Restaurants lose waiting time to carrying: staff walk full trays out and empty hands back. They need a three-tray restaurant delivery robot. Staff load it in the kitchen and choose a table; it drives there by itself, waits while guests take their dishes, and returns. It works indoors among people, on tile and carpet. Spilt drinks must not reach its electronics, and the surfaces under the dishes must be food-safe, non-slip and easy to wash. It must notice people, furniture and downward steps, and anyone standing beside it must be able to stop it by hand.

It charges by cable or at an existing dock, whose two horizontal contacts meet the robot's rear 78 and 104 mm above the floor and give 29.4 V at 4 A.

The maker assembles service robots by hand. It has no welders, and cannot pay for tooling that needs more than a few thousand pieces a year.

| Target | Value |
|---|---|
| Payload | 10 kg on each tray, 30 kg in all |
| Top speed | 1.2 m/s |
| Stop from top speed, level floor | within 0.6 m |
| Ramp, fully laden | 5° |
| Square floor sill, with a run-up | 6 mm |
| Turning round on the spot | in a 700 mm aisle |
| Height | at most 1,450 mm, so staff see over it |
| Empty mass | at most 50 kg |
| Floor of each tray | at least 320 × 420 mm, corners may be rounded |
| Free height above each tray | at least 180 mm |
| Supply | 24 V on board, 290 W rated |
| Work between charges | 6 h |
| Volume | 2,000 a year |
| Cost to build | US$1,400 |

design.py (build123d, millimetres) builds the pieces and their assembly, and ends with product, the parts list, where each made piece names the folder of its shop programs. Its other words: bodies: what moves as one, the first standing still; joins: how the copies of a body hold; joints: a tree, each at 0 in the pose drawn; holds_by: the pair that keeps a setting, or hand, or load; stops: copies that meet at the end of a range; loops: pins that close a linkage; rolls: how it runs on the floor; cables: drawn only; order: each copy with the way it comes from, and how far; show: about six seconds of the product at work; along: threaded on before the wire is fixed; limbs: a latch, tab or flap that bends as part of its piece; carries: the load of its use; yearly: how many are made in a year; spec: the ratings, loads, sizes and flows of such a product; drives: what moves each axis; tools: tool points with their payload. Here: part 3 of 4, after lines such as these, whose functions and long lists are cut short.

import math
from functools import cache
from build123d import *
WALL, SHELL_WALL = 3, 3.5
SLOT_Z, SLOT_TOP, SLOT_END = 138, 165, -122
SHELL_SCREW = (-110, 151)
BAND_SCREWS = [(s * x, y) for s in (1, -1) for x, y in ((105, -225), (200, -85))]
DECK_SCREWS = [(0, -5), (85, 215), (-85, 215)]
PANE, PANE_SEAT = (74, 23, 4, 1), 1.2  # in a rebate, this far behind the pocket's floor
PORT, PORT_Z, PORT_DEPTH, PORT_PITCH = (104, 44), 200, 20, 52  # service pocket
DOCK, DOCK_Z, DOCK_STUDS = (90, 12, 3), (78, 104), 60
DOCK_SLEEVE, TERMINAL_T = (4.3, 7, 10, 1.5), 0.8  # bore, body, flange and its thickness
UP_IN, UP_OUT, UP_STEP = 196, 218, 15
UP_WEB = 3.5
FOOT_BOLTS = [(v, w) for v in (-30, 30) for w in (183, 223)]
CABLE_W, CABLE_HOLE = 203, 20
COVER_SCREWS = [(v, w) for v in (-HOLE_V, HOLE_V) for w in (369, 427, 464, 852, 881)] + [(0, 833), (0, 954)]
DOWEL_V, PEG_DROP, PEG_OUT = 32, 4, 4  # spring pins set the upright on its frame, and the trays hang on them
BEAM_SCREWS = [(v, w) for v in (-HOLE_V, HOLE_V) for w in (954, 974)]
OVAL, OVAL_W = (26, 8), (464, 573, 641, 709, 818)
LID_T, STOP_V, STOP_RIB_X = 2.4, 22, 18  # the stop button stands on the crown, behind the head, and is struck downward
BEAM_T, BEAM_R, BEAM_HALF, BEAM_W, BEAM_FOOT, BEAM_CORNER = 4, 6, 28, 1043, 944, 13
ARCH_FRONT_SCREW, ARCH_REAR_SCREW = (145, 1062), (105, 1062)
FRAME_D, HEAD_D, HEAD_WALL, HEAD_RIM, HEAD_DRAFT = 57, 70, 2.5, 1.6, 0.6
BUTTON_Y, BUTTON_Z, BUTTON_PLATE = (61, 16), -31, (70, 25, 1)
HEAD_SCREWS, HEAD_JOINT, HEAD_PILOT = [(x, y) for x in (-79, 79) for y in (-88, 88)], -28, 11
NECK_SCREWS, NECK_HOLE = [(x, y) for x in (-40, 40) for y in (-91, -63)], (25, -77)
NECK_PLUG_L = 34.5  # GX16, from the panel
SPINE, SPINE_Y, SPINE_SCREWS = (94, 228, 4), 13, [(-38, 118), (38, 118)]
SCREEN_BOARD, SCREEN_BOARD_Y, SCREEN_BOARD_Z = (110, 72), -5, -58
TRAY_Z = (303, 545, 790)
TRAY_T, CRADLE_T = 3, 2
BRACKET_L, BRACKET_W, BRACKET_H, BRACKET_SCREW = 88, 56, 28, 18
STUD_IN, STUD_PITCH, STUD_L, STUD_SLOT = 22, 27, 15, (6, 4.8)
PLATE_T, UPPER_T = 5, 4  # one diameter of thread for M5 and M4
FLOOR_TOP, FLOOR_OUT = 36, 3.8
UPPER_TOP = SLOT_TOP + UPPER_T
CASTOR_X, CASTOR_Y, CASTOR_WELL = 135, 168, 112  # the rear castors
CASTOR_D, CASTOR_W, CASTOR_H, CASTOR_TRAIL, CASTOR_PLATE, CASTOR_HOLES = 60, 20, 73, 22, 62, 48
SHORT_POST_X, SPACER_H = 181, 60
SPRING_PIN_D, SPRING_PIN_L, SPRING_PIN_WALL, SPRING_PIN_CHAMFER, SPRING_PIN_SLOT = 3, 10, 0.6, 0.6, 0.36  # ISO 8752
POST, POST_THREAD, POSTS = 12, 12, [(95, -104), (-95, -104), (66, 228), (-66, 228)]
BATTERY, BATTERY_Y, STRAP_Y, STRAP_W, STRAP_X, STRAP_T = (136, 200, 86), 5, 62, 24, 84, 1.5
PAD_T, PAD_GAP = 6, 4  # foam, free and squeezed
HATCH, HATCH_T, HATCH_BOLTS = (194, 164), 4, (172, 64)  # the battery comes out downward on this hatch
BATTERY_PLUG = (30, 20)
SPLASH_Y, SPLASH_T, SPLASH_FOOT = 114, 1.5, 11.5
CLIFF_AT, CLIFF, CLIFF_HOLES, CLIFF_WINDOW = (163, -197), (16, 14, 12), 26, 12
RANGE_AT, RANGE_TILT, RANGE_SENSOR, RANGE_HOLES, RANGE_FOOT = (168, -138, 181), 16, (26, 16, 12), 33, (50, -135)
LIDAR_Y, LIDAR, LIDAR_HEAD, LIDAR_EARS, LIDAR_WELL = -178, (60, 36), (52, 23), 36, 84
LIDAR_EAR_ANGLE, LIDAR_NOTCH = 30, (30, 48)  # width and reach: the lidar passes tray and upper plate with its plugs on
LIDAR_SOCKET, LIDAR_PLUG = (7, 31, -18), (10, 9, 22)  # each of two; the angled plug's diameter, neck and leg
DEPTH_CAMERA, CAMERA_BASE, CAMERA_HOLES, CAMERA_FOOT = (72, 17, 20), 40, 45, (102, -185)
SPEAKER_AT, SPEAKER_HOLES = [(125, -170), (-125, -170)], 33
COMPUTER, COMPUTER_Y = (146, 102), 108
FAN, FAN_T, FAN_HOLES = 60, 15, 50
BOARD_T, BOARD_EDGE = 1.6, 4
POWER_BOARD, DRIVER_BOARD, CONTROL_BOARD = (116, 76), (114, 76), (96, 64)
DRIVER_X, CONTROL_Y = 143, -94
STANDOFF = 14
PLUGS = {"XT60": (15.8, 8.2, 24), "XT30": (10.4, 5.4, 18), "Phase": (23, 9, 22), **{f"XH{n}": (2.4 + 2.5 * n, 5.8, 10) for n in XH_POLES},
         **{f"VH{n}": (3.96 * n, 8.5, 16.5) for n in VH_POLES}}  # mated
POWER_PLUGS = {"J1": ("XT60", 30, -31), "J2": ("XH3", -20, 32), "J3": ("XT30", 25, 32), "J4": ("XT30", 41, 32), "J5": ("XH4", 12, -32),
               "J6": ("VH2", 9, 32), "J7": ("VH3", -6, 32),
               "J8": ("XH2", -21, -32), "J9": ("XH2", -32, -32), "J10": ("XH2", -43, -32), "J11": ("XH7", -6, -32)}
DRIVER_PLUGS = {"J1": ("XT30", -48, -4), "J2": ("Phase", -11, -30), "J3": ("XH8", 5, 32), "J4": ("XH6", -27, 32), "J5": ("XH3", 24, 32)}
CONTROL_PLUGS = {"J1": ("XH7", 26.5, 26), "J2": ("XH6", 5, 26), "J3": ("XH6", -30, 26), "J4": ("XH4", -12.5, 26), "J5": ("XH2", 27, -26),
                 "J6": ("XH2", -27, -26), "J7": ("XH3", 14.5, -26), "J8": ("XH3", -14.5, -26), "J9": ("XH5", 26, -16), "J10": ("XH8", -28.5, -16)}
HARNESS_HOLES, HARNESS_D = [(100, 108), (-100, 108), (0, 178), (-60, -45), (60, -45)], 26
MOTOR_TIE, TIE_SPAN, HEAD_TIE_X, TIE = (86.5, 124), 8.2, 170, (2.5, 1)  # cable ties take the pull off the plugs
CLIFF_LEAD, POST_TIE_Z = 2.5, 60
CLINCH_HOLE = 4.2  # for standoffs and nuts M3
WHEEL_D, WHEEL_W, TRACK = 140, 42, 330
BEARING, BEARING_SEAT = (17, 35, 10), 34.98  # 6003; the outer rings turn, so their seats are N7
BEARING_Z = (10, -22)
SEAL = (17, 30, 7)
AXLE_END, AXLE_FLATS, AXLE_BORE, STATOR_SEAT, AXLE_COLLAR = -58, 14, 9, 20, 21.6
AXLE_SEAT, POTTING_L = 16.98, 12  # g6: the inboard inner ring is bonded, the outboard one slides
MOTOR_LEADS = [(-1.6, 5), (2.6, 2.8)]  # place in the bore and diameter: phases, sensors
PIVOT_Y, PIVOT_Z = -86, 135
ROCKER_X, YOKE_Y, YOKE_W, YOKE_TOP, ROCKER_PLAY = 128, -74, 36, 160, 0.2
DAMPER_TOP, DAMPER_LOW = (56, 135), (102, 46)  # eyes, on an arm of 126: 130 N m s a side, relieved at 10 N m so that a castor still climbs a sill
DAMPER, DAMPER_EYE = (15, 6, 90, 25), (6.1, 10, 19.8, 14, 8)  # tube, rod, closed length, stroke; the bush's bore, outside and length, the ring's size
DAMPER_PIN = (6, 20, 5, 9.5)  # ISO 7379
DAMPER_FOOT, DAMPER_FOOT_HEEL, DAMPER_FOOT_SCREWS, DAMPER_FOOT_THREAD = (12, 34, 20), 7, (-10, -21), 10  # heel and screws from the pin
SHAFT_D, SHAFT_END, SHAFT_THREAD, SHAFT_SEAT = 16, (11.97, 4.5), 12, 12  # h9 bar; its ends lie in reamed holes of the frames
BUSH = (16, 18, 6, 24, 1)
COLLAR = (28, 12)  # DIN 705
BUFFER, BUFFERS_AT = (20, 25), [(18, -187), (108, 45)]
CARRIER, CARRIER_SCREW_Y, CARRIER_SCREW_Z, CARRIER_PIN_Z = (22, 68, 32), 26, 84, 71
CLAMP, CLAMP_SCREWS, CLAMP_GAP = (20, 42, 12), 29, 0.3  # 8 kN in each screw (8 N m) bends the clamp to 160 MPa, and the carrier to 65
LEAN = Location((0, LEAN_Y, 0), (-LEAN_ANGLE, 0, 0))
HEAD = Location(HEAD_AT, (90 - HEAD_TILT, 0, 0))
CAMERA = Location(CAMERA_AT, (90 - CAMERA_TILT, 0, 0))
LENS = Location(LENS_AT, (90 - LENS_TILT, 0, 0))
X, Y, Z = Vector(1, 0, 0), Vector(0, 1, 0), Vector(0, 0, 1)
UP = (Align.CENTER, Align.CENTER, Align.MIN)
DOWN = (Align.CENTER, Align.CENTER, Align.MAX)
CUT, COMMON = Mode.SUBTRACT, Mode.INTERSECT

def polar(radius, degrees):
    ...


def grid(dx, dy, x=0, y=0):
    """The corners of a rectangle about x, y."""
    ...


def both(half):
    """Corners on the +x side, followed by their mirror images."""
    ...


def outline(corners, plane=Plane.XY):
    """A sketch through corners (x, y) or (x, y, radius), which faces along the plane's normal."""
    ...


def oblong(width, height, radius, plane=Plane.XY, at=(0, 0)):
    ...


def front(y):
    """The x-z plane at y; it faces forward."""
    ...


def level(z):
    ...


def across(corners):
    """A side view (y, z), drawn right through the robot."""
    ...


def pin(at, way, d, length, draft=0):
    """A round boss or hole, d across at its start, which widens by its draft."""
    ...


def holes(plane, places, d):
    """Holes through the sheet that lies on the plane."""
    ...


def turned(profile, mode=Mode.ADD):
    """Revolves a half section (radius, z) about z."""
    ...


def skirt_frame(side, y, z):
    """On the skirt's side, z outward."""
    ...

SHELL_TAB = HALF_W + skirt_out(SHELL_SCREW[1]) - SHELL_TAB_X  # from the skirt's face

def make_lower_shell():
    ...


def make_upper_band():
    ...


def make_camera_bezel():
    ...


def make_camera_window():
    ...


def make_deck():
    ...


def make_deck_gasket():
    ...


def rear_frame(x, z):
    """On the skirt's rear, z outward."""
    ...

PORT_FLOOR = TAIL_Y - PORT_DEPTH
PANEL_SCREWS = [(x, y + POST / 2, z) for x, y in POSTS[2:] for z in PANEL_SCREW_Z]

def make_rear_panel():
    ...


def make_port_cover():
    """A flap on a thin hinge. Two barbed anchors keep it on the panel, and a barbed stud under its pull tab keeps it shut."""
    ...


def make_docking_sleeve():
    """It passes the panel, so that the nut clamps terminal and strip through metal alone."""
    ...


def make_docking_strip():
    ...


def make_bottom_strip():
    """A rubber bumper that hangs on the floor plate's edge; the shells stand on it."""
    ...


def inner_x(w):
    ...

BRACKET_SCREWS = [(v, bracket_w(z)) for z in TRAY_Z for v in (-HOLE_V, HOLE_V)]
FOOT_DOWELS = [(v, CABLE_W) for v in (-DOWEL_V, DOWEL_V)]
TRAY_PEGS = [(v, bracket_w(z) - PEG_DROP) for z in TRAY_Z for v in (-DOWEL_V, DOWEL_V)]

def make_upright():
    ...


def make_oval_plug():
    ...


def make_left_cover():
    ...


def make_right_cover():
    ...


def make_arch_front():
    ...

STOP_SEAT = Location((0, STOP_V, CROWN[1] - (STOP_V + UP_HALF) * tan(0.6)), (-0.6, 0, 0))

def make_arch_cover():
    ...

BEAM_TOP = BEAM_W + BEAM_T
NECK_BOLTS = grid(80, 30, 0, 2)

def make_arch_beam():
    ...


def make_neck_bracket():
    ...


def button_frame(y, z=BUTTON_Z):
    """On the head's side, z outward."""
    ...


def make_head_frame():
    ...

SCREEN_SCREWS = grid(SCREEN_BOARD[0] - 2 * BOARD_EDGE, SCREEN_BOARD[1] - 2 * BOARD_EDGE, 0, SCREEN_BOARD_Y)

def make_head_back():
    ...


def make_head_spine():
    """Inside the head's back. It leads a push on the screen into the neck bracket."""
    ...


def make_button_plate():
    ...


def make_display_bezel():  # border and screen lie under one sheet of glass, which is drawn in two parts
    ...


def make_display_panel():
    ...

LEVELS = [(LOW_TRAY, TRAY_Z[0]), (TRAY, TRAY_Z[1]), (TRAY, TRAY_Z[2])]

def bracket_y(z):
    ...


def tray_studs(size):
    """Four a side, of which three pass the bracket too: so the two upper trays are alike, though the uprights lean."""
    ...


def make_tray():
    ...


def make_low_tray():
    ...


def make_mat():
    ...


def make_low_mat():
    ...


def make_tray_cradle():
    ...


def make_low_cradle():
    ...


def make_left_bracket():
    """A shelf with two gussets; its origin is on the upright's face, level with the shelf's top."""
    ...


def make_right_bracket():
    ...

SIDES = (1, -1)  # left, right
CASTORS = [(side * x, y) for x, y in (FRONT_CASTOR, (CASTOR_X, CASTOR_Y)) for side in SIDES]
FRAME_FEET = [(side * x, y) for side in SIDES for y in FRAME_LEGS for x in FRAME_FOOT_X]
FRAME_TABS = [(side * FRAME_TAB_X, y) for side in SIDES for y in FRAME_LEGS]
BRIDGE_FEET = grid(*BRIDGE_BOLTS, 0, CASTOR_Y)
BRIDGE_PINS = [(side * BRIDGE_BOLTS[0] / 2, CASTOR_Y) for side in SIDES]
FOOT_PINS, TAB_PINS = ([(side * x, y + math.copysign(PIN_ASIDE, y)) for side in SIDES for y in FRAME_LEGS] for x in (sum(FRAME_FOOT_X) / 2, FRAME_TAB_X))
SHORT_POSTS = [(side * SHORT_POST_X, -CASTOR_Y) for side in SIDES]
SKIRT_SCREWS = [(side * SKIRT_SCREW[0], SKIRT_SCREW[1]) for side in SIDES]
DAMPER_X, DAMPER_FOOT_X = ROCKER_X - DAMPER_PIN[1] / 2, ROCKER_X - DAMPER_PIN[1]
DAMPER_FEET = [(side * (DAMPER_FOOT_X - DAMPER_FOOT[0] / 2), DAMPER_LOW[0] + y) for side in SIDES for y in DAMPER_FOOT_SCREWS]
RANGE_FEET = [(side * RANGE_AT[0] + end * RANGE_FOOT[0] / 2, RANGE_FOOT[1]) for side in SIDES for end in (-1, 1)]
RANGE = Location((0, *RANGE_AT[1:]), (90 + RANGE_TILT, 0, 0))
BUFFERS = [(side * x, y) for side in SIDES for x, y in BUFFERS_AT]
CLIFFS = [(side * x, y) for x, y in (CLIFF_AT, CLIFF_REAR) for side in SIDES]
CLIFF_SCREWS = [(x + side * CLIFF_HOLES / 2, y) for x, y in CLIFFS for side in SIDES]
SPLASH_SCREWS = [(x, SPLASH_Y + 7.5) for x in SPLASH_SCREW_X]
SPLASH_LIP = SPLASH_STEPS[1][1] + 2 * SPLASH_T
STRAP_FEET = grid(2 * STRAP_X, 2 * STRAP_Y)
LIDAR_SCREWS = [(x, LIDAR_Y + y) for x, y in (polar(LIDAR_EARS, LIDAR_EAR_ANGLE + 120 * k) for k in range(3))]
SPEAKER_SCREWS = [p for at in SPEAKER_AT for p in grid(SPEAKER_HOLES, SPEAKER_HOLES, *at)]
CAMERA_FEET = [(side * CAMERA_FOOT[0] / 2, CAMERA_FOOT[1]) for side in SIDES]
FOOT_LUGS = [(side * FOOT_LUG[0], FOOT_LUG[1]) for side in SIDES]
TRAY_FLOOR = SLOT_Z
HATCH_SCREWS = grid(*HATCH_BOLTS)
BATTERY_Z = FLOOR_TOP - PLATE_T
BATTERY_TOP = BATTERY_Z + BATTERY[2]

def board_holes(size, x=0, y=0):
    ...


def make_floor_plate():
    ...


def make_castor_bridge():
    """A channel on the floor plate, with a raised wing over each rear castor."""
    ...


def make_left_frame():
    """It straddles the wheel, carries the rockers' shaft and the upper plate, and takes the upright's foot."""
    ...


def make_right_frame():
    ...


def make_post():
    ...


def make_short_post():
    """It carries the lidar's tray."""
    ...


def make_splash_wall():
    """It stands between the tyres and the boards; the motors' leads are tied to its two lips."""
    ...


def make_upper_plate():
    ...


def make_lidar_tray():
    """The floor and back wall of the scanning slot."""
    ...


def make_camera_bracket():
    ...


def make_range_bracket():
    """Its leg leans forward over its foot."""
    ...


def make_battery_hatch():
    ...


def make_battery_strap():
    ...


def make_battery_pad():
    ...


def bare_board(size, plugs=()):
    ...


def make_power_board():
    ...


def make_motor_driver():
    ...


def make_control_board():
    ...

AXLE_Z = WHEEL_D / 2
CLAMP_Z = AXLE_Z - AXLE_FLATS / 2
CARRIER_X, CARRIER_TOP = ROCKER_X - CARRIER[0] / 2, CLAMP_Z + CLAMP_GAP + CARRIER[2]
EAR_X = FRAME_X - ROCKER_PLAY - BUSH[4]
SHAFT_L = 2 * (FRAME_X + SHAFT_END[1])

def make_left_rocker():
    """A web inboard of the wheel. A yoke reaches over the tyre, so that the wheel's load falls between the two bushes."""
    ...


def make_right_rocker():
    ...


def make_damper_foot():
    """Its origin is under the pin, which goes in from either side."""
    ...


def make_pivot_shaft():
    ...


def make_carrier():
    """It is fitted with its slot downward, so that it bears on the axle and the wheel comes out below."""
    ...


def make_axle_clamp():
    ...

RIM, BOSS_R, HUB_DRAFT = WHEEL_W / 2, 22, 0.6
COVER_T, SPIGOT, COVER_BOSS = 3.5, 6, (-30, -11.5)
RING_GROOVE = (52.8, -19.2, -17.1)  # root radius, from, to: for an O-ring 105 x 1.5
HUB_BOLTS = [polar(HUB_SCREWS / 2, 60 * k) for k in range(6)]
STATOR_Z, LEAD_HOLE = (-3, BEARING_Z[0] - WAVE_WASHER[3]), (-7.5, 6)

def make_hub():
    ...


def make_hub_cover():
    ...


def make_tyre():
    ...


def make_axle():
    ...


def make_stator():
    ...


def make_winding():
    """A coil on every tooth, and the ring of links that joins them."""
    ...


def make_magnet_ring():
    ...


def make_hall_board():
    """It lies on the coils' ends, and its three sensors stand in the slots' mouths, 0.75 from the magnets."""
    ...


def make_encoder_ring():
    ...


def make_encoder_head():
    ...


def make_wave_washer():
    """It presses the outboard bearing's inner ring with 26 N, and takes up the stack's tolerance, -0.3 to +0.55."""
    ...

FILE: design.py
def make_bearing_inner():
    with BuildPart() as ring:
        Cylinder(11.4, BEARING[2], align=UP)
        Hole(BEARING[0] / 2)
    return ring.part


def make_bearing_outer():
    with BuildPart() as ring:
        Cylinder(BEARING[1] / 2, BEARING[2], align=UP)
        chamfer(ring.edges().filter_by(GeomType.CIRCLE), 0.3)
        Hole(11.6)
        with Locations(level(BEARING[2]), Plane.XY.rotated((180, 0, 0))):  # the seals lie below the faces
            Hole(13, 0.3)
    return ring.part


def make_shaft_seal():
    bore, outer, width = AXLE_SEAT / 2, SEAL[1] / 2, SEAL[2]
    with BuildPart() as seal:
        turned([(outer, 0), (outer, width), (outer - 1.5, width), (outer - 1.5, 1.5), (bore + 2.2, 1.5), (bore + 2.2, 6), (bore + 0.6, 6), (bore, 5),
                (bore + 1, 2.5), (bore + 1, 0)])
    return seal.part


def make_o_ring():
    with BuildPart() as ring:
        Torus(105 / 2 + 0.75, 0.75)
    return ring.part


# ---------------------------------------------------------------- bought parts, by their catalogue sizes

KEYS = {3: 2, 4: 2.5, 5: 3, 6: 4}


def key_socket(top, across_flats, depth):
    with BuildSketch(level(top)) as socket:
        RegularPolygon(across_flats / 2, 6, major_radius=False)
    extrude(socket.sketch, -depth, mode=CUT)


@cache
def button_screw(d, length):
    """ISO 7380."""
    r, head, height = d / 2, {3: 5.7, 4: 7.6, 5: 9.5, 6: 10.5}[d] / 2, 0.55 * d
    with BuildPart() as screw:
        turned([(0, -length), (r - 0.4, -length), (r, -length + 0.4), (r, 0), (head, 0), (head, 0.15 * height), (0.88 * head, 0.45 * height),
                (0.45 * head, height), (0, height)])
        key_socket(height, KEYS[d], 0.6 * height)
    return screw.part


@cache
def cap_screw(d, length):
    """ISO 4762."""
    r, head = d / 2, {3: 5.5, 6: 10}[d] / 2
    with BuildPart() as screw:
        turned([(0, -length), (r - 0.4, -length), (r, -length + 0.4), (r, 0), (head, 0), (head, 0.9 * d), (head - 0.08 * d, d), (0, d)])
        key_socket(d, 5 * d / 6, 0.55 * d)
    return screw.part


@cache
def tapping_screw(d, length):
    """Pan head, cross recess."""
    r, head, height = d / 2, 0.95 * d, 0.83 * d
    with BuildPart() as screw:
        turned([(0, -length), (0.1 * d, -length), (r, -length + 0.8 * d), (r, 0), (head, 0), (head, 0.55 * height), (0.65 * head, height),
                (0, height)])
        with Locations((0, 0, height)):
            for angle in (0, 90):
                Box(d, 0.2 * d, d, rotation=(0, 0, angle), mode=CUT)
    return screw.part


def make_set_screw():
    """ISO 4026, M6 x 6."""
    with BuildPart() as screw:
        turned([(0, -6), (2.4, -6), (3, -5.4), (3, 0), (0, 0)])
        key_socket(0, 3, 2.3)
    return screw.part


def hexagon_nut(d, across_flats, height, collar=0):
    """A plain nut, or with a collar ISO 10511."""
    with BuildPart() as nut:
        with BuildSketch():
            RegularPolygon(across_flats / 2, 6, major_radius=False)
        extrude(amount=height)
        if collar:
            Cylinder(0.46 * across_flats, height + collar, align=UP)
        Hole(d / 2)
    return nut.part


def sleeve(d, bore, length):
    """Clinch standoffs and studs, ring nuts and washers."""
    with BuildPart() as part:
        Cylinder(d / 2, length, align=UP)
        if bore:
            Hole(bore / 2)
    return part.part

def make_spring_pin():
    with BuildPart() as dowel:
        with Locations((0, 0, -SPRING_PIN_L / 2)):
            Cylinder(SPRING_PIN_D / 2, SPRING_PIN_L)
            chamfer(dowel.edges().filter_by(GeomType.CIRCLE), SPRING_PIN_CHAMFER, 0.5 * SPRING_PIN_WALL)
            Cylinder(SPRING_PIN_D / 2 - SPRING_PIN_WALL, SPRING_PIN_L, mode=CUT)
        with Locations((0, -SPRING_PIN_D / 2, -SPRING_PIN_L / 2)):
            Box(SPRING_PIN_SLOT, SPRING_PIN_D, SPRING_PIN_L, mode=CUT)
    return dowel.part


def make_spacer():
    with BuildPart() as spacer:
        with BuildSketch():
            RegularPolygon(3.5, 6, major_radius=False)
        extrude(amount=SPACER_H)
        Cylinder(2, 6, align=DOWN)
        with Locations(level(SPACER_H)):
            Hole(2, 10)
    return spacer.part


def make_bush():
    bore, outer, length, collar, t = BUSH
    with BuildPart() as bush:
        turned([(bore / 2 + 0.03, t), (collar / 2, t), (collar / 2, 0), (outer / 2, 0), (outer / 2, t - length + 0.8), (outer / 2 - 0.3, t - length),
                (bore / 2 + 0.03, t - length)])
    return bush.part


def make_set_collar():
    with BuildPart() as collar:
        Cylinder(COLLAR[0] / 2, COLLAR[1], align=UP)
        Hole(SHAFT_D / 2 + 0.02)
        add(pin((0, 0, COLLAR[1] / 2), X, 6, COLLAR[0]), mode=CUT)
    return collar.part


def make_buffer():
    with BuildPart() as buffer:
        Cylinder(BUFFER[0] / 2, BUFFER[1], align=UP)
        add(pin((0, 0, 0), Z, 6, 8), mode=CUT)
    return buffer.part


DAMPER_L = math.dist(DAMPER_TOP, DAMPER_LOW)
DAMPER_TUBE = DAMPER[2] - DAMPER_EYE[3]


def damper_eye(z):
    bore, bush, length, ring, width = DAMPER_EYE
    add([pin((-along / 2, 0, z), X, d, along) for d, along in ((bush, length), (ring, width))])
    add(pin((-length / 2, 0, z), X, bore, length), mode=CUT)


def make_damper():
    """It hangs from its upper eye."""
    tube, rod, _, stroke = DAMPER
    with BuildPart() as damper:
        turned([(0, -6), (3.5, -6), (3.5, -9), (tube / 2, -9, 2), (tube / 2, -DAMPER_TUBE, 1), (rod / 2 + 0.05, -DAMPER_TUBE),
                (rod / 2 + 0.05, stroke + 15 - DAMPER_TUBE), (0, stroke + 15 - DAMPER_TUBE)])
        damper_eye(0)
    return damper.part


def make_damper_rod():  # its piston is left out
    _, rod, closed, stroke = DAMPER
    with BuildPart() as part:
        add(pin((0, 0, 6 - DAMPER_L), Z, rod, closed + stroke + 15 - DAMPER_TUBE - 6))
        damper_eye(-DAMPER_L)
    return part.part


def make_damper_pin():
    d, length, size, thread_l = DAMPER_PIN
    with BuildPart() as screw:
        turned([(0, -thread_l), (size / 2 - 0.5, -thread_l), (size / 2, 0.5 - thread_l), (size / 2, -2.4), (1.93, -2.4), (1.93, 0), (d / 2, 0),
                (d / 2, length), (5, length), (5, length + 4.1), (4.6, length + 4.5), (0, length + 4.5)])
        key_socket(length + 4.5, 3, 2.4)
    return screw.part


def make_ring_terminal():
    """Its wire leaves along +x."""
    with BuildPart() as terminal:
        with BuildSketch():
            Circle(8.5 / 2)
            Rectangle(8, 3.4, align=(Align.MIN, Align.CENTER))
            Circle(4.3 / 2, mode=CUT)
        extrude(amount=TERMINAL_T)
        add(pin((7.8, 0, 2), X, 4.9, 10.5))
    return terminal.part


def grommet(hole, panel):
    r = hole / 2
    with BuildPart() as ring:
        turned([(r - 2, -2.5), (r, -2.5), (r + 0.9, 0), (r, 0), (r, panel), (r + 1.5, panel), (r + 1.5, panel + 1.5), (r - 2, panel + 1.5)])
    return ring.part


def make_clinch_nut():
    with BuildPart() as nut:
        turned([(1.5, -0.9), (CLINCH_HOLE / 2, -0.9), (CLINCH_HOLE / 2, 0), (3.15, 0), (3.15, 1.5), (1.5, 1.5)])
    return nut.part


def cable_tie(inside):
    """Drawn tight round the corners (x, z), with its lock on top."""
    width, thickness = TIE
    with BuildPart() as tie:
        with BuildSketch(front(width / 2)):
            add(outline(inside))
            offset(amount=thickness)
            add(outline(inside), mode=CUT)
        extrude(amount=width)
        with Locations((0, 0, max(p[1] for p in inside) + thickness / 2)):
            Box(4.5, 4.5, 3.5, align=UP)
    return tie.part


def make_motor_tie():
    return cable_tie(both([(TIE_SPAN / 2, -SPLASH_T), (TIE_SPAN / 2, 5.2, 1)]))


def make_post_tie():
    return cable_tie(both([(POST / 2, -POST / 2), (POST / 2, POST / 2), (1, POST / 2 + CLIFF_LEAD + 0.2)]))


def make_head_tie():
    return cable_tie(both([(BEAM_HALF, 0), (BEAM_HALF, BEAM_T), (13.5, BEAM_T + 4.2)]))


def make_axle_potting():
    """It shuts the axle's bore round the leads, and holds them."""
    with BuildPart() as potting:
        Cylinder(AXLE_BORE / 2 - 0.02, POTTING_L, align=UP)
        add([pin((0, y, 0), Z, d, POTTING_L) for y, d in MOTOR_LEADS], mode=CUT)
    return potting.part


def make_lead_bush():
    """It lines the hole by which the leads enter the axle."""
    r = LEAD_HOLE[1] / 2
    with BuildPart() as bush:
        turned([(r - 0.4, -6.6), (r, -6.6), (r, 0), (r + 0.7, 0), (r + 0.7, 0.6), (r - 0.4, 0.6)])
    return bush.part


def make_castor_plate():
    with BuildPart() as plate:
        extrude(oblong(CASTOR_PLATE, CASTOR_PLATE, 5), -2)
        with GridLocations(CASTOR_HOLES, CASTOR_HOLES, 2, 2):
            Hole(2.75)
        turned([(0, -2), (14.4, -2), (18.4, -5.6), (4, -5.6), (4, -10.2), (5.8, -10.2), (3.6, -11.8), (0, -11.8)])  # upper race and king pin
    return plate.part


CASTOR_AXLE = (0, CASTOR_TRAIL, CASTOR_D / 2 - CASTOR_H)


def make_castor_fork():
    _, y, z = CASTOR_AXLE
    inside = CASTOR_W + 5
    with BuildPart() as fork:
        extrude(outline([(-19, -8), (-19, -13, 3), (y - 6, z - 8, 7), (y + 10, z - 8, 7), (19, -8)], Plane.YZ.offset(-inside / 2 - 2)), inside + 4)
        with Locations((0, 0, -10)):
            Box(inside, 100, 60, align=DOWN, mode=CUT)
        turned([(0, -8), (20, -8), (18.4, -5.8), (0, -5.8)])  # lower race
        add(pin((0, 0, -10), Z, 8.2, 5), mode=CUT)
        add(pin((-inside / 2 - 2, y, z), X, 6, inside + 4))
        for side in SIDES:  # bolt head and nut
            with BuildSketch(Plane((side * (inside / 2 + 2), y, z), z_dir=X * side)):
                RegularPolygon(4.8, 6, major_radius=False)
            extrude(amount=4)
    return fork.part


def make_castor_wheel():
    r, half = CASTOR_D / 2, CASTOR_W / 2
    with BuildPart() as wheel:
        turned([(3.1, -half - 2.3), (7.5, -half - 2.3), (7.5, -4), (r - 8, -4), (r - 8, -half), (r, -half, 3), (r, half, 3), (r - 8, half),
                (r - 8, 4), (7.5, 4), (7.5, half + 2.3), (3.1, half + 2.3)])
    return wheel.part


def make_battery():
    with BuildPart() as battery:
        Box(*BATTERY, align=UP)
        fillet(battery.edges(), 4)
    return battery.part


def make_lidar():
    """It hangs in the tray by three ears; its optical window stands in the slot."""
    (d, below), (head, above) = LIDAR, LIDAR_HEAD
    with BuildPart() as lidar:
        turned([(0, -below), (d / 2, -below, 3), (d / 2, 3), (head / 2, 4), (head / 2 - 1.5, above, 3), (0, above)])
        with BuildSketch():
            with PolarLocations(LIDAR_EARS - 4, 3, LIDAR_EAR_ANGLE):
                SlotOverall(18, 10)
            with PolarLocations(LIDAR_EARS, 3, LIDAR_EAR_ANGLE):
                Circle(1.7, mode=CUT)
        extrude(amount=2)
        x, y, z = LIDAR_SOCKET
        add([pin((side * x, y, z), -Y, LIDAR_PLUG[0] + 1, 8) for side in SIDES])
    return lidar.part


def make_lidar_plug():
    """Keyed and angled; its lead leaves downward."""
    d, neck, leg = LIDAR_PLUG
    with BuildPart() as plug:
        add(pin((0, 0, 0), Y, d, neck))
        add(pin((0, neck, d / 2 + 1), -Z, d + 1, d / 2 + 1 + leg / 2))
        add(pin((0, neck, -leg / 2), -Z, d - 1, leg / 2, -6))
    return plug.part


def make_depth_camera():
    width, height, depth = DEPTH_CAMERA
    with BuildPart() as camera:
        extrude(oblong(width, height, 6), -depth)
        with Locations([(side * x, 0) for side in SIDES for x in (CAMERA_BASE / 2, 7)]):
            Hole(3.5, 0.5)
        add([pin((side * CAMERA_HOLES / 2, 0, -depth), Z, 3, 6) for side in SIDES], mode=CUT)
    return camera.part


def make_cliff_sensor():
    """It looks down through the floor plate."""
    with BuildPart() as sensor:
        extrude(oblong(CLIFF_HOLES + 10, CLIFF[1], 3), 2)
        Box(*CLIFF, align=UP)
        with GridLocations(CLIFF_HOLES, 0, 2, 1):
            Hole(2.25)
        add(pin((0, 0, 0), Z, 8, 1), mode=CUT)
    return sensor.part


def make_range_sensor():
    """It looks along z from its face."""
    width, height, depth = RANGE_SENSOR
    with BuildPart() as sensor:
        extrude(oblong(RANGE_HOLES + 7, height - 4, 3, level(-depth)), 2)
        extrude(oblong(width, height, 3), -depth)
        holes(level(-depth), [(side * RANGE_HOLES / 2, 0) for side in SIDES], 3.4)
        with GridLocations(11, 0, 2, 1):
            Hole(4, 1)
    return sensor.part


def make_speaker():
    """It sounds toward -z."""
    with BuildPart() as speaker:
        extrude(oblong(40, 40, 4), 2)
        turned([(0, 2), (17.5, 2), (15, 10), (14, 10), (14, 12), (15, 12), (15, 18), (14, 20), (0, 20)])
        turned([(0, 0), (16.5, 0), (5, 7), (0, 5)], CUT)
        with GridLocations(SPEAKER_HOLES, SPEAKER_HOLES, 2, 2):
            Hole(1.6)
    return speaker.part


COMPUTER_PORTS, SINK = (-52, -30, -8, 14, 36, 56), (76, 66, 4, 20)


def make_computer():
    with BuildPart() as computer:
        add(bare_board(COMPUTER))
        with Locations([(x, 9 - COMPUTER[1] / 2, BOARD_T) for x in COMPUTER_PORTS]):
            Box(15, 18, 13, align=UP)  # Ethernet, three USB, Ethernet, supply
        with Locations((0, 10, BOARD_T)):
            Box(30, 30, SINK[2] - BOARD_T, align=UP)
        with Locations((55, 10, BOARD_T), (-55, 10, BOARD_T)):
            Box(22, 42, 3, align=UP)  # memory and radio
    return computer.part


def make_heat_sink():
    width, length, low, high = SINK
    with BuildPart() as sink:
        with Locations((0, 0, low)):
            Box(width, length, high - low, align=UP)
        with Locations([(x, 0, low + 3) for x in (-33, *range(-18, 19, 6), 33)]):
            Box(4, length, high, align=UP, mode=CUT)
        add([pin((x, y, high), -Z, 3, 10) for x, y in grid(FAN_HOLES, FAN_HOLES)], mode=CUT)
    return sink.part


def make_fan_frame():
    with BuildPart() as frame:
        extrude(oblong(FAN, FAN, 4), FAN_T)
        Hole(FAN / 2 - 1.5)
        Cylinder(14.5, 2.4, align=UP)
        with PolarLocations(21.5, 3, -90):
            Box(15.5, 3.8, 2.4, align=UP)
        with GridLocations(FAN_HOLES, FAN_HOLES, 2, 2):
            Hole(1.8)
    return frame.part


def make_fan_rotor():
    with BuildPart() as rotor:
        with Locations((0, 0, 2.6)):
            Cylinder(14.5, FAN_T - 3, align=UP)
        with Locations((0, 0, 8.8)):
            with PolarLocations(20.3, 7):
                Box(13.4, 13, 1, rotation=(42, 0, 0))
    return rotor.part


def make_screen_board():
    with BuildPart() as board:
        add(bare_board(SCREEN_BOARD))
        with Locations((0, 4, BOARD_T)):
            Box(46, 36, 6, align=UP)  # processor under its shield
        with Locations([(x, 8 - SCREEN_BOARD[1] / 2, BOARD_T) for x in (-10, 10)]):
            Box(15, 16, 13, align=UP)  # supply, Ethernet
        with Locations((38, 4, BOARD_T), (-38, 4, BOARD_T)):
            Box(8, 26, 6, align=UP)  # buttons, display
    return board.part


def make_antenna():
    with BuildPart() as antenna:
        Box(14, 50, 0.8, align=UP)
    return antenna.part


def make_plug(kind):
    """A keyed plug, mated with its socket on the board."""
    length, width, height = PLUGS[kind]
    with BuildPart() as plug:
        x, y, key = length / 2, width / 2, width / 4
        extrude(outline([(x, -y), (x, y), (key - x, y), (-x, y - key), (-x, key - y), (key - x, -y)]), 0.65 * height)
        Box(length - key, width - key, height, align=UP)
    return plug.part


def make_stop_body():
    with BuildPart() as body:
        turned([(0, -13), (11, -13), (11, 0), (14.75, 0), (14.75, 11, 1.2), (9.2, 11), (9.2, 5), (0, 5)])
    return body.part


def make_stop_head():
    with BuildPart() as head:
        turned([(0, 10), (9, 10), (9, 20), (15, 20, 1.5), (15, 39, 9), (0, 39)])
    return head.part


def make_stop_contacts():
    with BuildPart() as contacts:
        extrude(oblong(29.5, 29.5, 2, level(-13)), -6)
        with Locations((-5, 0, -19), (5, 0, -19)):
            Box(9.7, 38, 28, align=DOWN)
    return contacts.part


def make_button_body():
    with BuildPart() as body:
        turned([(0, -30), (8.5, -30), (8.5, -16), (9.5, -16), (9.5, 0), (11, 0), (11, 1.2), (10.2, 2), (7.35, 2), (7.35, -3), (0, -3)])
        with Locations((-4.75, 0, -30), (4.75, 0, -30)):
            Box(0.5, 2.8, 7, align=DOWN)
    return body.part


def make_button_cap():
    with BuildPart() as cap:
        turned([(0, -0.5), (7.25, -0.5), (7.25, 2.3, 0.25), (0, 2.3)])
        with Locations(Pos(0, 0, 2.3) * Rot(0, 0, 45)), GridLocations(0, 4.5, 1, 2):
            Box(10, 1.5, 0.5, align=DOWN, mode=CUT)
    return cap.part


def make_main_switch():
    with BuildPart() as switch:
        turned([(0, -20), (11.5, -20), (11.5, -3.5), (11.9, -2.55), (11.5, -2.55), (11.5, 0), (13, 0), (12.5, 2), (0, 2)])
        Sphere(9.8, mode=CUT)
        with Locations((-4, 0, -20), (4, 0, -20)):
            Box(0.8, 6.3, 8, align=DOWN)
    return switch.part


def make_rocker():
    with BuildPart() as rocker:
        Sphere(9.6)
        add(across([(-12, -5), (12, -5), (12, 6.5), (0, 2), (-12, 2)]), mode=COMMON)
    return rocker.part


def gx_socket(pins, d):
    """GX16."""
    with BuildPart() as socket:
        turned([(0, -11), (8, -11), (8, 0), (9.5, 0), (9.5, 1.5), (8, 1.5), (8, 6), (6.3, 6), (6.3, 0), (0, 0)])
        with Locations([(x, y, -16) for x, y in pins]):
            Cylinder(d / 2, 21, align=UP)
    return socket.part


def make_charge_socket():
    return gx_socket([(-3, 0), (3, 0)], 2.4)


def make_neck_socket():
    return gx_socket([(0, 0), *(polar(3.8, 360 * k / 7) for k in range(7))], 1)


def make_neck_plug():
    """Keyed, with a screwed ring and a cable clamp."""
    with BuildPart() as plug:
        turned([(8, 2), (9.5, 2), (9.5, 12), (8.5, 12), (8.5, 25), (6.5, 27), (6.5, NECK_PLUG_L), (0, NECK_PLUG_L), (0, 6), (8, 6)])
    return plug.part


# ---------------------------------------------------------------- where each copy stands; left before right


def facing(at, way):
    return Location(Plane(Vector(at), z_dir=way))


def upward(places, z):
    return [Pos(x, y, z) for x, y in places]


def downward(places, z):
    return [Pos(x, y, z) * Rot(180, 0, 0) for x, y in places]


def within(frames, places):
    return [frame * place for frame in frames for place in places]


HERE = [Location()]
WHEELS = [Location(Plane((side * TRACK / 2, 0, AXLE_Z), x_dir=Y * side, z_dir=X * side)) for side in SIDES]
UPRIGHTS = [LEAN, LEAN * Rot(0, 0, 180)]
CASTOR_TOPS = upward(CASTORS, CASTOR_H)
POWER_AT = Pos(0, CASTOR_Y, FLOOR_TOP + STANDOFF)
DRIVERS_AT = [Pos(side * DRIVER_X, CASTOR_Y, CASTOR_H + STANDOFF) for side in SIDES]
CONTROL_AT = Pos(0, CONTROL_Y, SLOT_TOP + STANDOFF)
COMPUTER_AT = Pos(0, COMPUTER_Y, SLOT_TOP + STANDOFF)
SINK_AT = COMPUTER_AT * Pos(0, 10, 0)
FAN_AT = SINK_AT * Pos(0, 0, SINK[3])
SCREEN_AT = HEAD * Pos(0, SCREEN_BOARD_Y, SCREEN_BOARD_Z)
STOP_AT = LEAN * STOP_SEAT * Rot(0, 0, 90)
NECK_AT = HEAD * Pos(*NECK_HOLE, -HEAD_D) * Rot(180, 0, 0)
BATTERY_PLUG_AT = Pos(*BATTERY_PLUG, BATTERY_TOP)
CARRIERS_AT = [Pos(side * CARRIER_X, 0, CARRIER_TOP) * Rot(180, 0, 90 - 90 * side) for side in SIDES]
BUTTONS_AT = [HEAD * button_frame(y) * Pos(0, 0, BUTTON_PLATE[2]) for y in BUTTON_Y]
SWITCH_AT, SOCKET_AT = (Location((x, PORT_FLOOR, PORT_Z), (-90, 0, 0)) for x in (-PORT_PITCH / 2, PORT_PITCH / 2))
DOCKS_AT = [rear_frame(0, z) for z in DOCK_Z]
DOCK_PINS = [(side * DOCK_STUDS / 2, 0) for side in SIDES]
BOARDS = [(POWER_AT, POWER_BOARD, POWER_PLUGS), *((at, DRIVER_BOARD, DRIVER_PLUGS) for at in DRIVERS_AT), (CONTROL_AT, CONTROL_BOARD, CONTROL_PLUGS),
          (COMPUTER_AT, COMPUTER, {})]
TRAYS_AT = [Pos(0, 0, z) for z in TRAY_Z]
STUDS = [(x, y, z) for size, z in LEVELS for x, y in tray_studs(size)]
DAMPER_LEAN = math.degrees(math.atan2(DAMPER_LOW[0] - DAMPER_TOP[0], DAMPER_TOP[1] - DAMPER_LOW[1]))
DAMPERS_AT = [Location((side * DAMPER_X, *DAMPER_TOP), (DAMPER_LEAN, 0, 0)) for side in SIDES]
RANGES_AT = [Pos(side * RANGE_AT[0], 0) for side in SIDES]
LIDAR_AT = Pos(0, LIDAR_Y, TRAY_FLOOR + 2)
SPACER_TOP = UPPER_TOP + SPACER_H
BEAM_FACE = BEAM_HALF + BEAM_T


def on_pivot(x, way=1):
    """On the rockers' shaft, left and right: z outboard (or inboard), x upward."""
    return [Location(Plane((side * x, PIVOT_Y, PIVOT_Z), x_dir=Z, z_dir=X * side * way)) for side in SIDES]


def on_rocker(z):
    """On the webs' outer faces, before and behind the axle."""
    return [facing((side * (ROCKER_X + PLATE_T), end * CARRIER_SCREW_Y, z), X * side) for side in SIDES for end in (-1, 1)]


def on_web(places, depth=0, way=-1):
    """On the inner faces of both uprights."""
    return within(UPRIGHTS, [facing((inner_x(w) + depth, v, w), X * way) for v, w in places])


PLACES = {
    **dict.fromkeys(["Floor plate", "Left frame", "Right frame", "Upper plate", "Lidar tray", "Camera bracket", "Battery hatch", "Bottom strip",
                     "Lower shell", "Upper band", "Deck", "Rear panel", "Port cover",
                     "Left cover", "Right cover", "Left rocker", "Right rocker", "Splash wall", "Deck gasket"], HERE),
    **dict.fromkeys(["Arch beam", "Neck bracket", "Arch front", "Arch cover"], [LEAN]),
    **dict.fromkeys(["Head frame", "Head back", "Head spine", "Display bezel", "Display panel"], [HEAD]),
    **dict.fromkeys(["Hub", "Hub cover", "Tyre", "Axle", "Stator", "Winding", "Magnet ring", "Hall board", "Encoder ring", "Encoder head"], WHEELS),
    **dict.fromkeys(["Bearing inner ring", "Bearing outer ring"], within(WHEELS, [Pos(0, 0, z) for z in BEARING_Z])),
    **dict.fromkeys(["Stop button", "Stop button head", "Stop button contacts"], [STOP_AT]),
    **dict.fromkeys(["Head button", "Head button cap"], BUTTONS_AT),
    **dict.fromkeys(["Castor plate", "Castor fork"], CASTOR_TOPS),
    **dict.fromkeys(["Fan", "Fan rotor"], [FAN_AT]),
    **dict.fromkeys(["Low tray", "Low mat", "Low cradle"], TRAYS_AT[:1]),
    **dict.fromkeys(["Tray", "Mat", "Tray cradle"], TRAYS_AT[1:]),
    **{f"{kind} plug": [at * Pos(x, y, BOARD_T) for at, _, plugs in BOARDS for sort, x, y in plugs.values() if sort == kind] for kind in PLUGS},
    "Castor bridge": [Pos(0, CASTOR_Y)],
    "Castor wheel": within(CASTOR_TOPS, [facing(CASTOR_AXLE, X)]),
    "Castor screw": within(CASTOR_TOPS, downward(grid(CASTOR_HOLES, CASTOR_HOLES), -2)),
    "Locating pin": downward(BRIDGE_PINS + FOOT_PINS, FLOOR_TOP - PLATE_T) + downward(TAB_PINS, SLOT_TOP - PLATE_T),
    "Bridge bolt": upward(BRIDGE_FEET, FLOOR_TOP + PLATE_T),
    "Frame bolt": downward(FRAME_FEET, FLOOR_TOP - PLATE_T) + upward(FRAME_TABS, UPPER_TOP),
    "Post": upward(POSTS, FLOOR_TOP),
    "Post bolt": downward(POSTS, FLOOR_TOP - PLATE_T) + upward(POSTS, UPPER_TOP),
    "Short post": upward(SHORT_POSTS, FLOOR_TOP),
    "Short post screw": downward(SHORT_POSTS, FLOOR_TOP - PLATE_T),
    "Splash screw": upward(SPLASH_SCREWS, FLOOR_TOP + SPLASH_T),
    "Cliff sensor": upward(CLIFFS, FLOOR_TOP),
    "Cliff screw": upward(CLIFF_SCREWS, FLOOR_TOP + 2),
    "Post tie": [Location(Plane((*POSTS[k], POST_TIE_Z), x_dir=Y, z_dir=X * side)) for k, side in enumerate(SIDES)],
    "Buffer": upward(BUFFERS, FLOOR_TOP),
    "Buffer screw": downward(BUFFERS, FLOOR_TOP - PLATE_T),
    **dict.fromkeys(["Damper", "Damper rod"], DAMPERS_AT),
    "Damper pin": [facing((side * ROCKER_X, *DAMPER_TOP), -X * side) for side in SIDES],
    "Damper nut": [facing((side * (ROCKER_X + PLATE_T), *DAMPER_TOP), X * side) for side in SIDES],
    "Damper foot": [Pos(side * (DAMPER_FOOT_X - DAMPER_FOOT[0] / 2), DAMPER_LOW[0], FLOOR_TOP) for side in SIDES],
    "Damper foot pin": [facing((side * DAMPER_FOOT_X, *DAMPER_LOW), X * side) for side in SIDES],
    "Damper foot screw": downward(DAMPER_FEET, FLOOR_TOP - PLATE_T),
    "Pivot shaft": on_pivot(-SHAFT_L / 2)[:1],
    "Shaft washer": on_pivot(UP_IN),
    "Shaft screw": on_pivot(UP_IN + 1.6),
    "Inner bush": on_pivot(ROCKER_X, -1),
    "Outer bush": on_pivot(EAR_X),
    "Set collar": on_pivot(ROCKER_X - BUSH[4] - ROCKER_PLAY, -1),
    "Set screw": within(on_pivot(ROCKER_X - BUSH[4] - ROCKER_PLAY, -1), [facing((COLLAR[0] / 2, 0, COLLAR[1] / 2), X)]),
    "Carrier": CARRIERS_AT,
    "Carrier pin": on_rocker(CARRIER_PIN_Z),
    "Carrier screw": on_rocker(CARRIER_SCREW_Z),
    "Axle clamp": downward([(side * CARRIER_X, 0) for side in SIDES], CLAMP_Z),
    "Clamp screw": downward([(side * CARRIER_X, end * CLAMP_SCREWS / 2) for side in SIDES for end in SIDES], CLAMP_Z - CLAMP[2]),
    "Wave washer": within(WHEELS, [Pos(0, 0, STATOR_Z[1])]),
    "Axle potting": within(WHEELS, [Pos(0, 0, AXLE_END)]),
    "Motor tie": upward([(side * MOTOR_TIE[0], MOTOR_TIE[1]) for side in SIDES], SPLASH_LIP),
    "Head tie": within([LEAN], [Pos(side * HEAD_TIE_X, 0, BEAM_W) * Rot(0, 0, 90) for side in SIDES]),
    "Foot grommet": on_web([(0, CABLE_W)], way=1),
    "Clinch nut": downward(LIDAR_SCREWS, TRAY_FLOOR) + within([skirt_frame(side, *SHELL_SCREW) for side in SIDES],
                                                              downward([(0, 0)], -SHELL_TAB - 2)),
    "Lead bush": within(WHEELS, [facing((0, AXLE_COLLAR / 2, LEAD_HOLE[0]), Y)]),
    "Shaft seal": within(WHEELS, [Pos(0, 0, COVER_BOSS[0])]),
    "O-ring": within(WHEELS, [Pos(0, 0, sum(RING_GROOVE[1:]) / 2)]),
    "Hub screw": within(WHEELS, downward(HUB_BOLTS, -RIM - COVER_T)),
    "Battery": [Pos(0, BATTERY_Y, BATTERY_Z)],
    "Battery plug": [BATTERY_PLUG_AT],
    "Battery strap": [Pos(0, end * STRAP_Y) for end in (-1, 1)],
    "Battery pad": [Pos(0, end * STRAP_Y, BATTERY_TOP + PAD_GAP) for end in (-1, 1)],
    "Strap screw": upward(STRAP_FEET, BATTERY_Z + STRAP_T),
    "Hatch screw": downward(HATCH_SCREWS, BATTERY_Z - HATCH_T),
    "Power board": [POWER_AT],
    "Motor driver": DRIVERS_AT,
    "Control board": [CONTROL_AT],
    "Computer": [COMPUTER_AT],
    "Heat sink": [SINK_AT],
    "Fan screw": within([FAN_AT], upward(grid(FAN_HOLES, FAN_HOLES), FAN_T)),
    "Standoff": [at * p for at, size, _ in BOARDS for p in upward(board_holes(size), -STANDOFF)],
    "Board screw": [at * p for at, size, _ in BOARDS for p in upward(board_holes(size), BOARD_T)],
    "Spacer": upward(BAND_SCREWS + DECK_SCREWS, UPPER_TOP),
    "Tray floor screw": upward(SHORT_POSTS, TRAY_FLOOR + 2),
    "Skirt screw": downward(SKIRT_SCREWS, CASTOR_H),
    "Shell screw": [skirt_frame(side, *SHELL_SCREW) for side in SIDES],
    "Lidar": [LIDAR_AT],
    "Lidar plug": [LIDAR_AT * Pos(side * LIDAR_SOCKET[0], *LIDAR_SOCKET[1:]) for side in SIDES],
    "Range bracket": RANGES_AT,
    "Range sensor": within(RANGES_AT, [RANGE]),
    "Range screw": within(RANGES_AT, [RANGE * Pos(side * RANGE_HOLES / 2, 0, 2 - RANGE_SENSOR[2]) for side in SIDES]),
    "Range foot screw": upward(RANGE_FEET, UPPER_TOP + 2),
    "Lidar screw": upward(LIDAR_SCREWS, TRAY_FLOOR + 4),
    "Grommet": upward(HARNESS_HOLES, SLOT_TOP),
    "Speaker": upward(SPEAKER_AT, UPPER_TOP),
    "Speaker screw": upward(SPEAKER_SCREWS, UPPER_TOP + 2),
    "Depth camera": [LENS],
    "Camera screw": within([LENS], downward([(side * CAMERA_HOLES / 2, 0) for side in SIDES], -DEPTH_CAMERA[2] - 2)),
    "Camera foot screw": upward(CAMERA_FEET, UPPER_TOP + 2),
    "Camera bezel": [CAMERA],
    "Camera window": [CAMERA * Pos(0, 0, -PANE_SEAT - PANE[3])],
    "Band screw": upward(BAND_SCREWS, SPACER_TOP + 2.5),
    "Deck screw": upward(DECK_SCREWS, SPACER_TOP + 2.5),
    "Panel screw": [facing((x, y + 2.5, z), Y) for x, y, z in PANEL_SCREWS],
    "Main switch": [SWITCH_AT],
    "Rocker": [SWITCH_AT],
    "Charging socket": [SOCKET_AT],
    "Socket nut": [SOCKET_AT * Pos(0, 0, -5.5)],
    "Docking strip": DOCKS_AT,
    "Docking stud": within(DOCKS_AT, downward(DOCK_PINS, DOCK[2])),
    "Docking sleeve": within(DOCKS_AT, downward(DOCK_PINS, 0)),
    "Ring terminal": within(DOCKS_AT, downward(DOCK_PINS[1:], -WALL - DOCK_SLEEVE[3])),
    "Docking nut": within(DOCKS_AT, [place for k, at in enumerate(DOCK_PINS) for place in downward([at], -WALL - DOCK_SLEEVE[3] - k * TERMINAL_T)]),
    "Upright": UPRIGHTS,
    "Oval plug": within(UPRIGHTS, [Location(Plane((inner_x(w), 0, w), x_dir=Y, z_dir=-X)) for w in OVAL_W]),
    "Foot bolt": on_web(FOOT_BOLTS, -PLATE_T),
    "Foot pin": on_web(FOOT_DOWELS, -PLATE_T),
    "Tray peg": on_web(TRAY_PEGS, -PEG_OUT),
    "Beam screw": on_web(BEAM_SCREWS),
    "Cover screw": on_web(COVER_SCREWS[:-1]),
    "Top cover screw": on_web(COVER_SCREWS[-1:]),
    "Foot screw": upward(FOOT_LUGS, UPPER_TOP + WALL - 0.2),
    "Neck bolt": within([LEAN], upward(NECK_BOLTS, BEAM_TOP + BEAM_T)),
    "Arch front screw": within([LEAN], [facing((side * ARCH_FRONT_SCREW[0], -BEAM_FACE, ARCH_FRONT_SCREW[1]), Y) for side in SIDES]),
    "Arch cover screw": within([LEAN], [facing((side * ARCH_REAR_SCREW[0], BEAM_FACE + BEAM_T + 2.5, ARCH_REAR_SCREW[1]), Y) for side in SIDES]),
    "Spine screw": within([HEAD], downward(SPINE_SCREWS, -HEAD_D)),
    "Neck screw": within([HEAD], downward(NECK_SCREWS, -HEAD_D - BEAM_T)),

    "Head screw": within([HEAD], downward(HEAD_SCREWS, HEAD_JOINT - 2.5)),
    "Screen board": [SCREEN_AT],
    "Screen board screw": within([HEAD], upward(SCREEN_SCREWS, SCREEN_BOARD_Z + BOARD_T)),
    "Antenna": [HEAD * Pos(-60, 62, -HEAD_D + HEAD_WALL)],
    "Stop button nut": [STOP_AT * Pos(0, 0, -LID_T - 6)],
    "Neck socket": [NECK_AT],
    "Neck socket nut": [NECK_AT * Pos(0, 0, -HEAD_WALL - SPINE[2] - 3)],
    "Neck plug": [NECK_AT],
    "Button plate": [HEAD * button_frame(sum(BUTTON_Y) / 2)],
    "Head button nut": within(BUTTONS_AT, [Pos(0, 0, -BUTTON_PLATE[2] - HEAD_WALL - 3)]),
    "Left bracket": [Pos(inner_x(z), bracket_y(z), z - CRADLE_T) for z in TRAY_Z],
    "Right bracket": [Pos(-inner_x(z), bracket_y(z), z - CRADLE_T) for z in TRAY_Z],
    "Bracket screw": on_web(BRACKET_SCREWS, -CRADLE_T),
    "Tray stud": [facing((x, y, z + TRAY_T), -Z) for x, y, z in STUDS],
    "Tray nut": [facing((x, y, z - CRADLE_T * (2 if abs(y - bracket_y(z)) < BRACKET_L / 2 else 1)), -Z) for x, y, z in STUDS],
}


def placed(name, piece):
    return [place * piece for place in PLACES[name]]


if __name__ == "__main__":
    assembly = Compound(children=[
        *placed("Floor plate", make_floor_plate()),  # Floor plate
        *placed("Left frame", make_left_frame()),  # Left frame
        *placed("Right frame", make_right_frame()),  # Right frame
        *placed("Upper plate", make_upper_plate()),  # Upper plate
        *placed("Lidar tray", make_lidar_tray()),  # Lidar tray
        *placed("Camera bracket", make_camera_bracket()),  # Camera bracket
        *placed("Battery hatch", make_battery_hatch()),  # Battery hatch
        *placed("Bottom strip", make_bottom_strip()),  # Bottom strip
        *placed("Lower shell", make_lower_shell()),  # Lower shell
        *placed("Upper band", make_upper_band()),  # Upper band
        *placed("Deck", make_deck()),  # Deck
        *placed("Deck gasket", make_deck_gasket()),  # Deck gasket
        *placed("Rear panel", make_rear_panel()),  # Rear panel
        *placed("Port cover", make_port_cover()),  # Port cover
        *placed("Left cover", make_left_cover()),  # Left cover
        *placed("Right cover", make_right_cover()),  # Right cover
        *placed("Arch beam", make_arch_beam()),  # Arch beam
        *placed("Neck bracket", make_neck_bracket()),  # Neck bracket
        *placed("Arch front", make_arch_front()),  # Arch front
        *placed("Arch cover", make_arch_cover()),  # Arch cover
        *placed("Head frame", make_head_frame()),  # Head frame
        *placed("Head back", make_head_back()),  # Head back
        *placed("Head spine", make_head_spine()),  # Head spine
        *placed("Display bezel", make_display_bezel()),  # Display bezel
        *placed("Display panel", make_display_panel()),  # Display panel
        *placed("Hub", make_hub()),  # Hub
        *placed("Hub cover", make_hub_cover()),  # Hub cover
        *placed("Tyre", make_tyre()),  # Tyre
        *placed("Axle", make_axle()),  # Axle
        *placed("Stator", make_stator()),  # Stator
        *placed("Winding", make_winding()),  # Winding
        *placed("Magnet ring", make_magnet_ring()),  # Magnet ring
        *placed("Hall board", make_hall_board()),  # Hall board
        *placed("Encoder ring", make_encoder_ring()),  # Encoder ring
        *placed("Encoder head", make_encoder_head()),  # Encoder head
        *placed("Bearing inner ring", make_bearing_inner()),  # Bearing inner ring
        *placed("Bearing outer ring", make_bearing_outer()),  # Bearing outer ring
        *placed("Stop button", make_stop_body()),  # Stop button
        *placed("Stop button head", make_stop_head()),  # Stop button head
        *placed("Stop button contacts", make_stop_contacts()),  # Stop button contacts
        *placed("Head button", make_button_body()),  # Head button
        *placed("Head button cap", make_button_cap()),  # Head button cap
        *placed("Castor plate", make_castor_plate()),  # Castor plate
        *placed("Castor fork", make_castor_fork()),  # Castor fork
        *placed("Fan", make_fan_frame()),  # Fan
        *placed("Fan rotor", make_fan_rotor()),  # Fan rotor
        *placed("Low tray", make_low_tray()),  # Low tray
        *placed("Low mat", make_low_mat()),  # Low mat
        *placed("Low cradle", make_low_cradle()),  # Low cradle
        *placed("Tray", make_tray()),  # Tray
        *placed("Mat", make_mat()),  # Mat
        *placed("Tray cradle", make_tray_cradle()),  # Tray cradle
        *placed("XT60 plug", make_plug("XT60")),  # XT60 plug
        *placed("XT30 plug", make_plug("XT30")),  # XT30 plug
        *placed("Phase plug", make_plug("Phase")),  # Phase plug
        *placed("XH2 plug", make_plug("XH2")),  # XH2 plug
        *placed("XH3 plug", make_plug("XH3")),  # XH3 plug
        *placed("XH4 plug", make_plug("XH4")),  # XH4 plug
        *placed("XH5 plug", make_plug("XH5")),  # XH5 plug
        *placed("XH6 plug", make_plug("XH6")),  # XH6 plug
        *placed("XH7 plug", make_plug("XH7")),  # XH7 plug
        *placed("XH8 plug", make_plug("XH8")),  # XH8 plug
        *placed("VH2 plug", make_plug("VH2")),  # VH2 plug
        *placed("VH3 plug", make_plug("VH3")),  # VH3 plug
        *placed("Castor bridge", make_castor_bridge()),  # Castor bridge
        *placed("Castor wheel", make_castor_wheel()),  # Castor wheel
        *placed("Locating pin", make_spring_pin()),  # Locating pin
        *placed("Post", make_post()),  # Post
        *placed("Short post", make_short_post()),  # Short post
        *placed("Splash wall", make_splash_wall()),  # Splash wall
        *placed("Cliff sensor", make_cliff_sensor()),  # Cliff sensor
        *placed("Post tie", make_post_tie()),  # Post tie
        *placed("Left rocker", make_left_rocker()),  # Left rocker
        *placed("Right rocker", make_right_rocker()),  # Right rocker
        *placed("Pivot shaft", make_pivot_shaft()),  # Pivot shaft
        *placed("Shaft washer", sleeve(18, 6.4, 1.6)),  # Shaft washer
        *placed("Inner bush", make_bush()),  # Inner bush
        *placed("Outer bush", make_bush()),  # Outer bush
        *placed("Set collar", make_set_collar()),  # Set collar
        *placed("Buffer", make_buffer()),  # Buffer
        *placed("Damper", make_damper()),  # Damper
        *placed("Damper rod", make_damper_rod()),  # Damper rod
        *placed("Damper foot", make_damper_foot()),  # Damper foot
        *placed("Damper pin", make_damper_pin()),  # Damper pin
        *placed("Damper foot pin", make_damper_pin()),  # Damper foot pin
        *placed("Damper nut", hexagon_nut(5, 8, 2.7)),  # Damper nut
        *placed("Carrier", make_carrier()),  # Carrier
        *placed("Carrier pin", make_spring_pin()),  # Carrier pin
        *placed("Axle clamp", make_axle_clamp()),  # Axle clamp
        *placed("Wave washer", make_wave_washer()),  # Wave washer
        *placed("Axle potting", make_axle_potting()),  # Axle potting
        *placed("Motor tie", make_motor_tie()),  # Motor tie
        *placed("Head tie", make_head_tie()),  # Head tie
        *placed("Foot grommet", grommet(CABLE_HOLE, UP_WEB)),  # Foot grommet
        *placed("Clinch nut", make_clinch_nut()),  # Clinch nut
        *placed("Lead bush", make_lead_bush()),  # Lead bush
        *placed("Shaft seal", make_shaft_seal()),  # Shaft seal
        *placed("O-ring", make_o_ring()),  # O-ring
        *placed("Battery", make_battery()),  # Battery
        *placed("Battery plug", make_plug("XT60")),  # Battery plug
        *placed("Battery strap", make_battery_strap()),  # Battery strap
        *placed("Battery pad", make_battery_pad()),  # Battery pad
        *placed("Power board", make_power_board()),  # Power board
        *placed("Motor driver", make_motor_driver()),  # Motor driver
        *placed("Control board", make_control_board()),  # Control board
        *placed("Computer", make_computer()),  # Computer
        *placed("Heat sink", make_heat_sink()),  # Heat sink
        *placed("Standoff", sleeve(4.2, 3, STANDOFF)),  # Standoff
        *placed("Spacer", make_spacer()),  # Spacer
        *placed("Lidar", make_lidar()),  # Lidar
        *placed("Lidar plug", make_lidar_plug()),  # Lidar plug
        *placed("Range bracket", make_range_bracket()),  # Range bracket
        *placed("Range sensor", make_range_sensor()),  # Range sensor
        *placed("Grommet", grommet(HARNESS_D, UPPER_T)),  # Grommet
        *placed("Speaker", make_speaker()),  # Speaker
        *placed("Depth camera", make_depth_camera()),  # Depth camera
        *placed("Camera bezel", make_camera_bezel()),  # Camera bezel
        *placed("Camera window", make_camera_window()),  # Camera window
        *placed("Main switch", make_main_switch()),  # Main switch
        *placed("Rocker", make_rocker()),  # Rocker
        *placed("Charging socket", make_charge_socket()),  # Charging socket
        *placed("Socket nut", hexagon_nut(16, 19, 3)),  # Socket nut
        *placed("Docking strip", make_docking_strip()),  # Docking strip
        *placed("Docking stud", sleeve(4, 0, STUD_L)),  # Docking stud
        *placed("Docking sleeve", make_docking_sleeve()),  # Docking sleeve
        *placed("Ring terminal", make_ring_terminal()),  # Ring terminal
        *placed("Docking nut", hexagon_nut(4, 7, 3.2, 1.8)),  # Docking nut
        *placed("Upright", make_upright()),  # Upright
        *placed("Foot pin", make_spring_pin()),  # Foot pin
        *placed("Tray peg", make_spring_pin()),  # Tray peg
        *placed("Oval plug", make_oval_plug()),  # Oval plug
        *placed("Screen board", make_screen_board()),  # Screen board
        *placed("Antenna", make_antenna()),  # Antenna
        *placed("Stop button nut", sleeve(29, 22, 6)),  # Stop button nut
        *placed("Neck socket", make_neck_socket()),  # Neck socket
        *placed("Neck socket nut", hexagon_nut(16, 19, 3)),  # Neck socket nut
        *placed("Neck plug", make_neck_plug()),  # Neck plug
        *placed("Button plate", make_button_plate()),  # Button plate
        *placed("Head button nut", hexagon_nut(19, 22, 3)),  # Head button nut
        *placed("Left bracket", make_left_bracket()),  # Left bracket
        *placed("Right bracket", make_right_bracket()),  # Right bracket
        *placed("Tray stud", sleeve(4, 0, STUD_L)),  # Tray stud
        *placed("Tray nut", hexagon_nut(4, 7, 3.2, 1.8)),  # Tray nut
        *placed("Castor screw", button_screw(5, 8)),  # Castor screw
        *placed("Bridge bolt", button_screw(5, 10)),  # Bridge bolt
        *placed("Frame bolt", button_screw(5, 10)),  # Frame bolt
        *placed("Post bolt", button_screw(6, 12)),  # Post bolt
        *placed("Short post screw", button_screw(4, 12)),  # Short post screw
        *placed("Splash screw", button_screw(4, 6)),  # Splash screw
        *placed("Cliff screw", button_screw(4, 6)),  # Cliff screw
        *placed("Buffer screw", button_screw(6, 12)),  # Buffer screw
        *placed("Shaft screw", button_screw(6, 12)),  # Shaft screw
        *placed("Set screw", make_set_screw()),  # Set screw
        *placed("Carrier screw", button_screw(6, 16)),  # Carrier screw
        *placed("Clamp screw", cap_screw(6, 25)),  # Clamp screw
        *placed("Hub screw", cap_screw(3, 10)),  # Hub screw
        *placed("Strap screw", button_screw(4, 6)),  # Strap screw
        *placed("Hatch screw", button_screw(5, 10)),  # Hatch screw
        *placed("Fan screw", button_screw(3, 20)),  # Fan screw
        *placed("Board screw", button_screw(3, 6)),  # Board screw
        *placed("Tray floor screw", button_screw(4, 8)),  # Tray floor screw
        *placed("Skirt screw", tapping_screw(3.5, 16)),  # Skirt screw
        *placed("Shell screw", button_screw(3, 16)),  # Shell screw
        *placed("Damper foot screw", button_screw(5, 12)),  # Damper foot screw
        *placed("Range screw", button_screw(3, 6)),  # Range screw
        *placed("Range foot screw", button_screw(4, 6)),  # Range foot screw
        *placed("Lidar screw", button_screw(3, 6)),  # Lidar screw
        *placed("Speaker screw", button_screw(3, 6)),  # Speaker screw
        *placed("Camera screw", button_screw(3, 6)),  # Camera screw
        *placed("Camera foot screw", button_screw(4, 6)),  # Camera foot screw
        *placed("Band screw", button_screw(4, 8)),  # Band screw
        *placed("Deck screw", button_screw(4, 8)),  # Deck screw
        *placed("Panel screw", button_screw(4, 10)),  # Panel screw
        *placed("Foot bolt", button_screw(6, 16)),  # Foot bolt
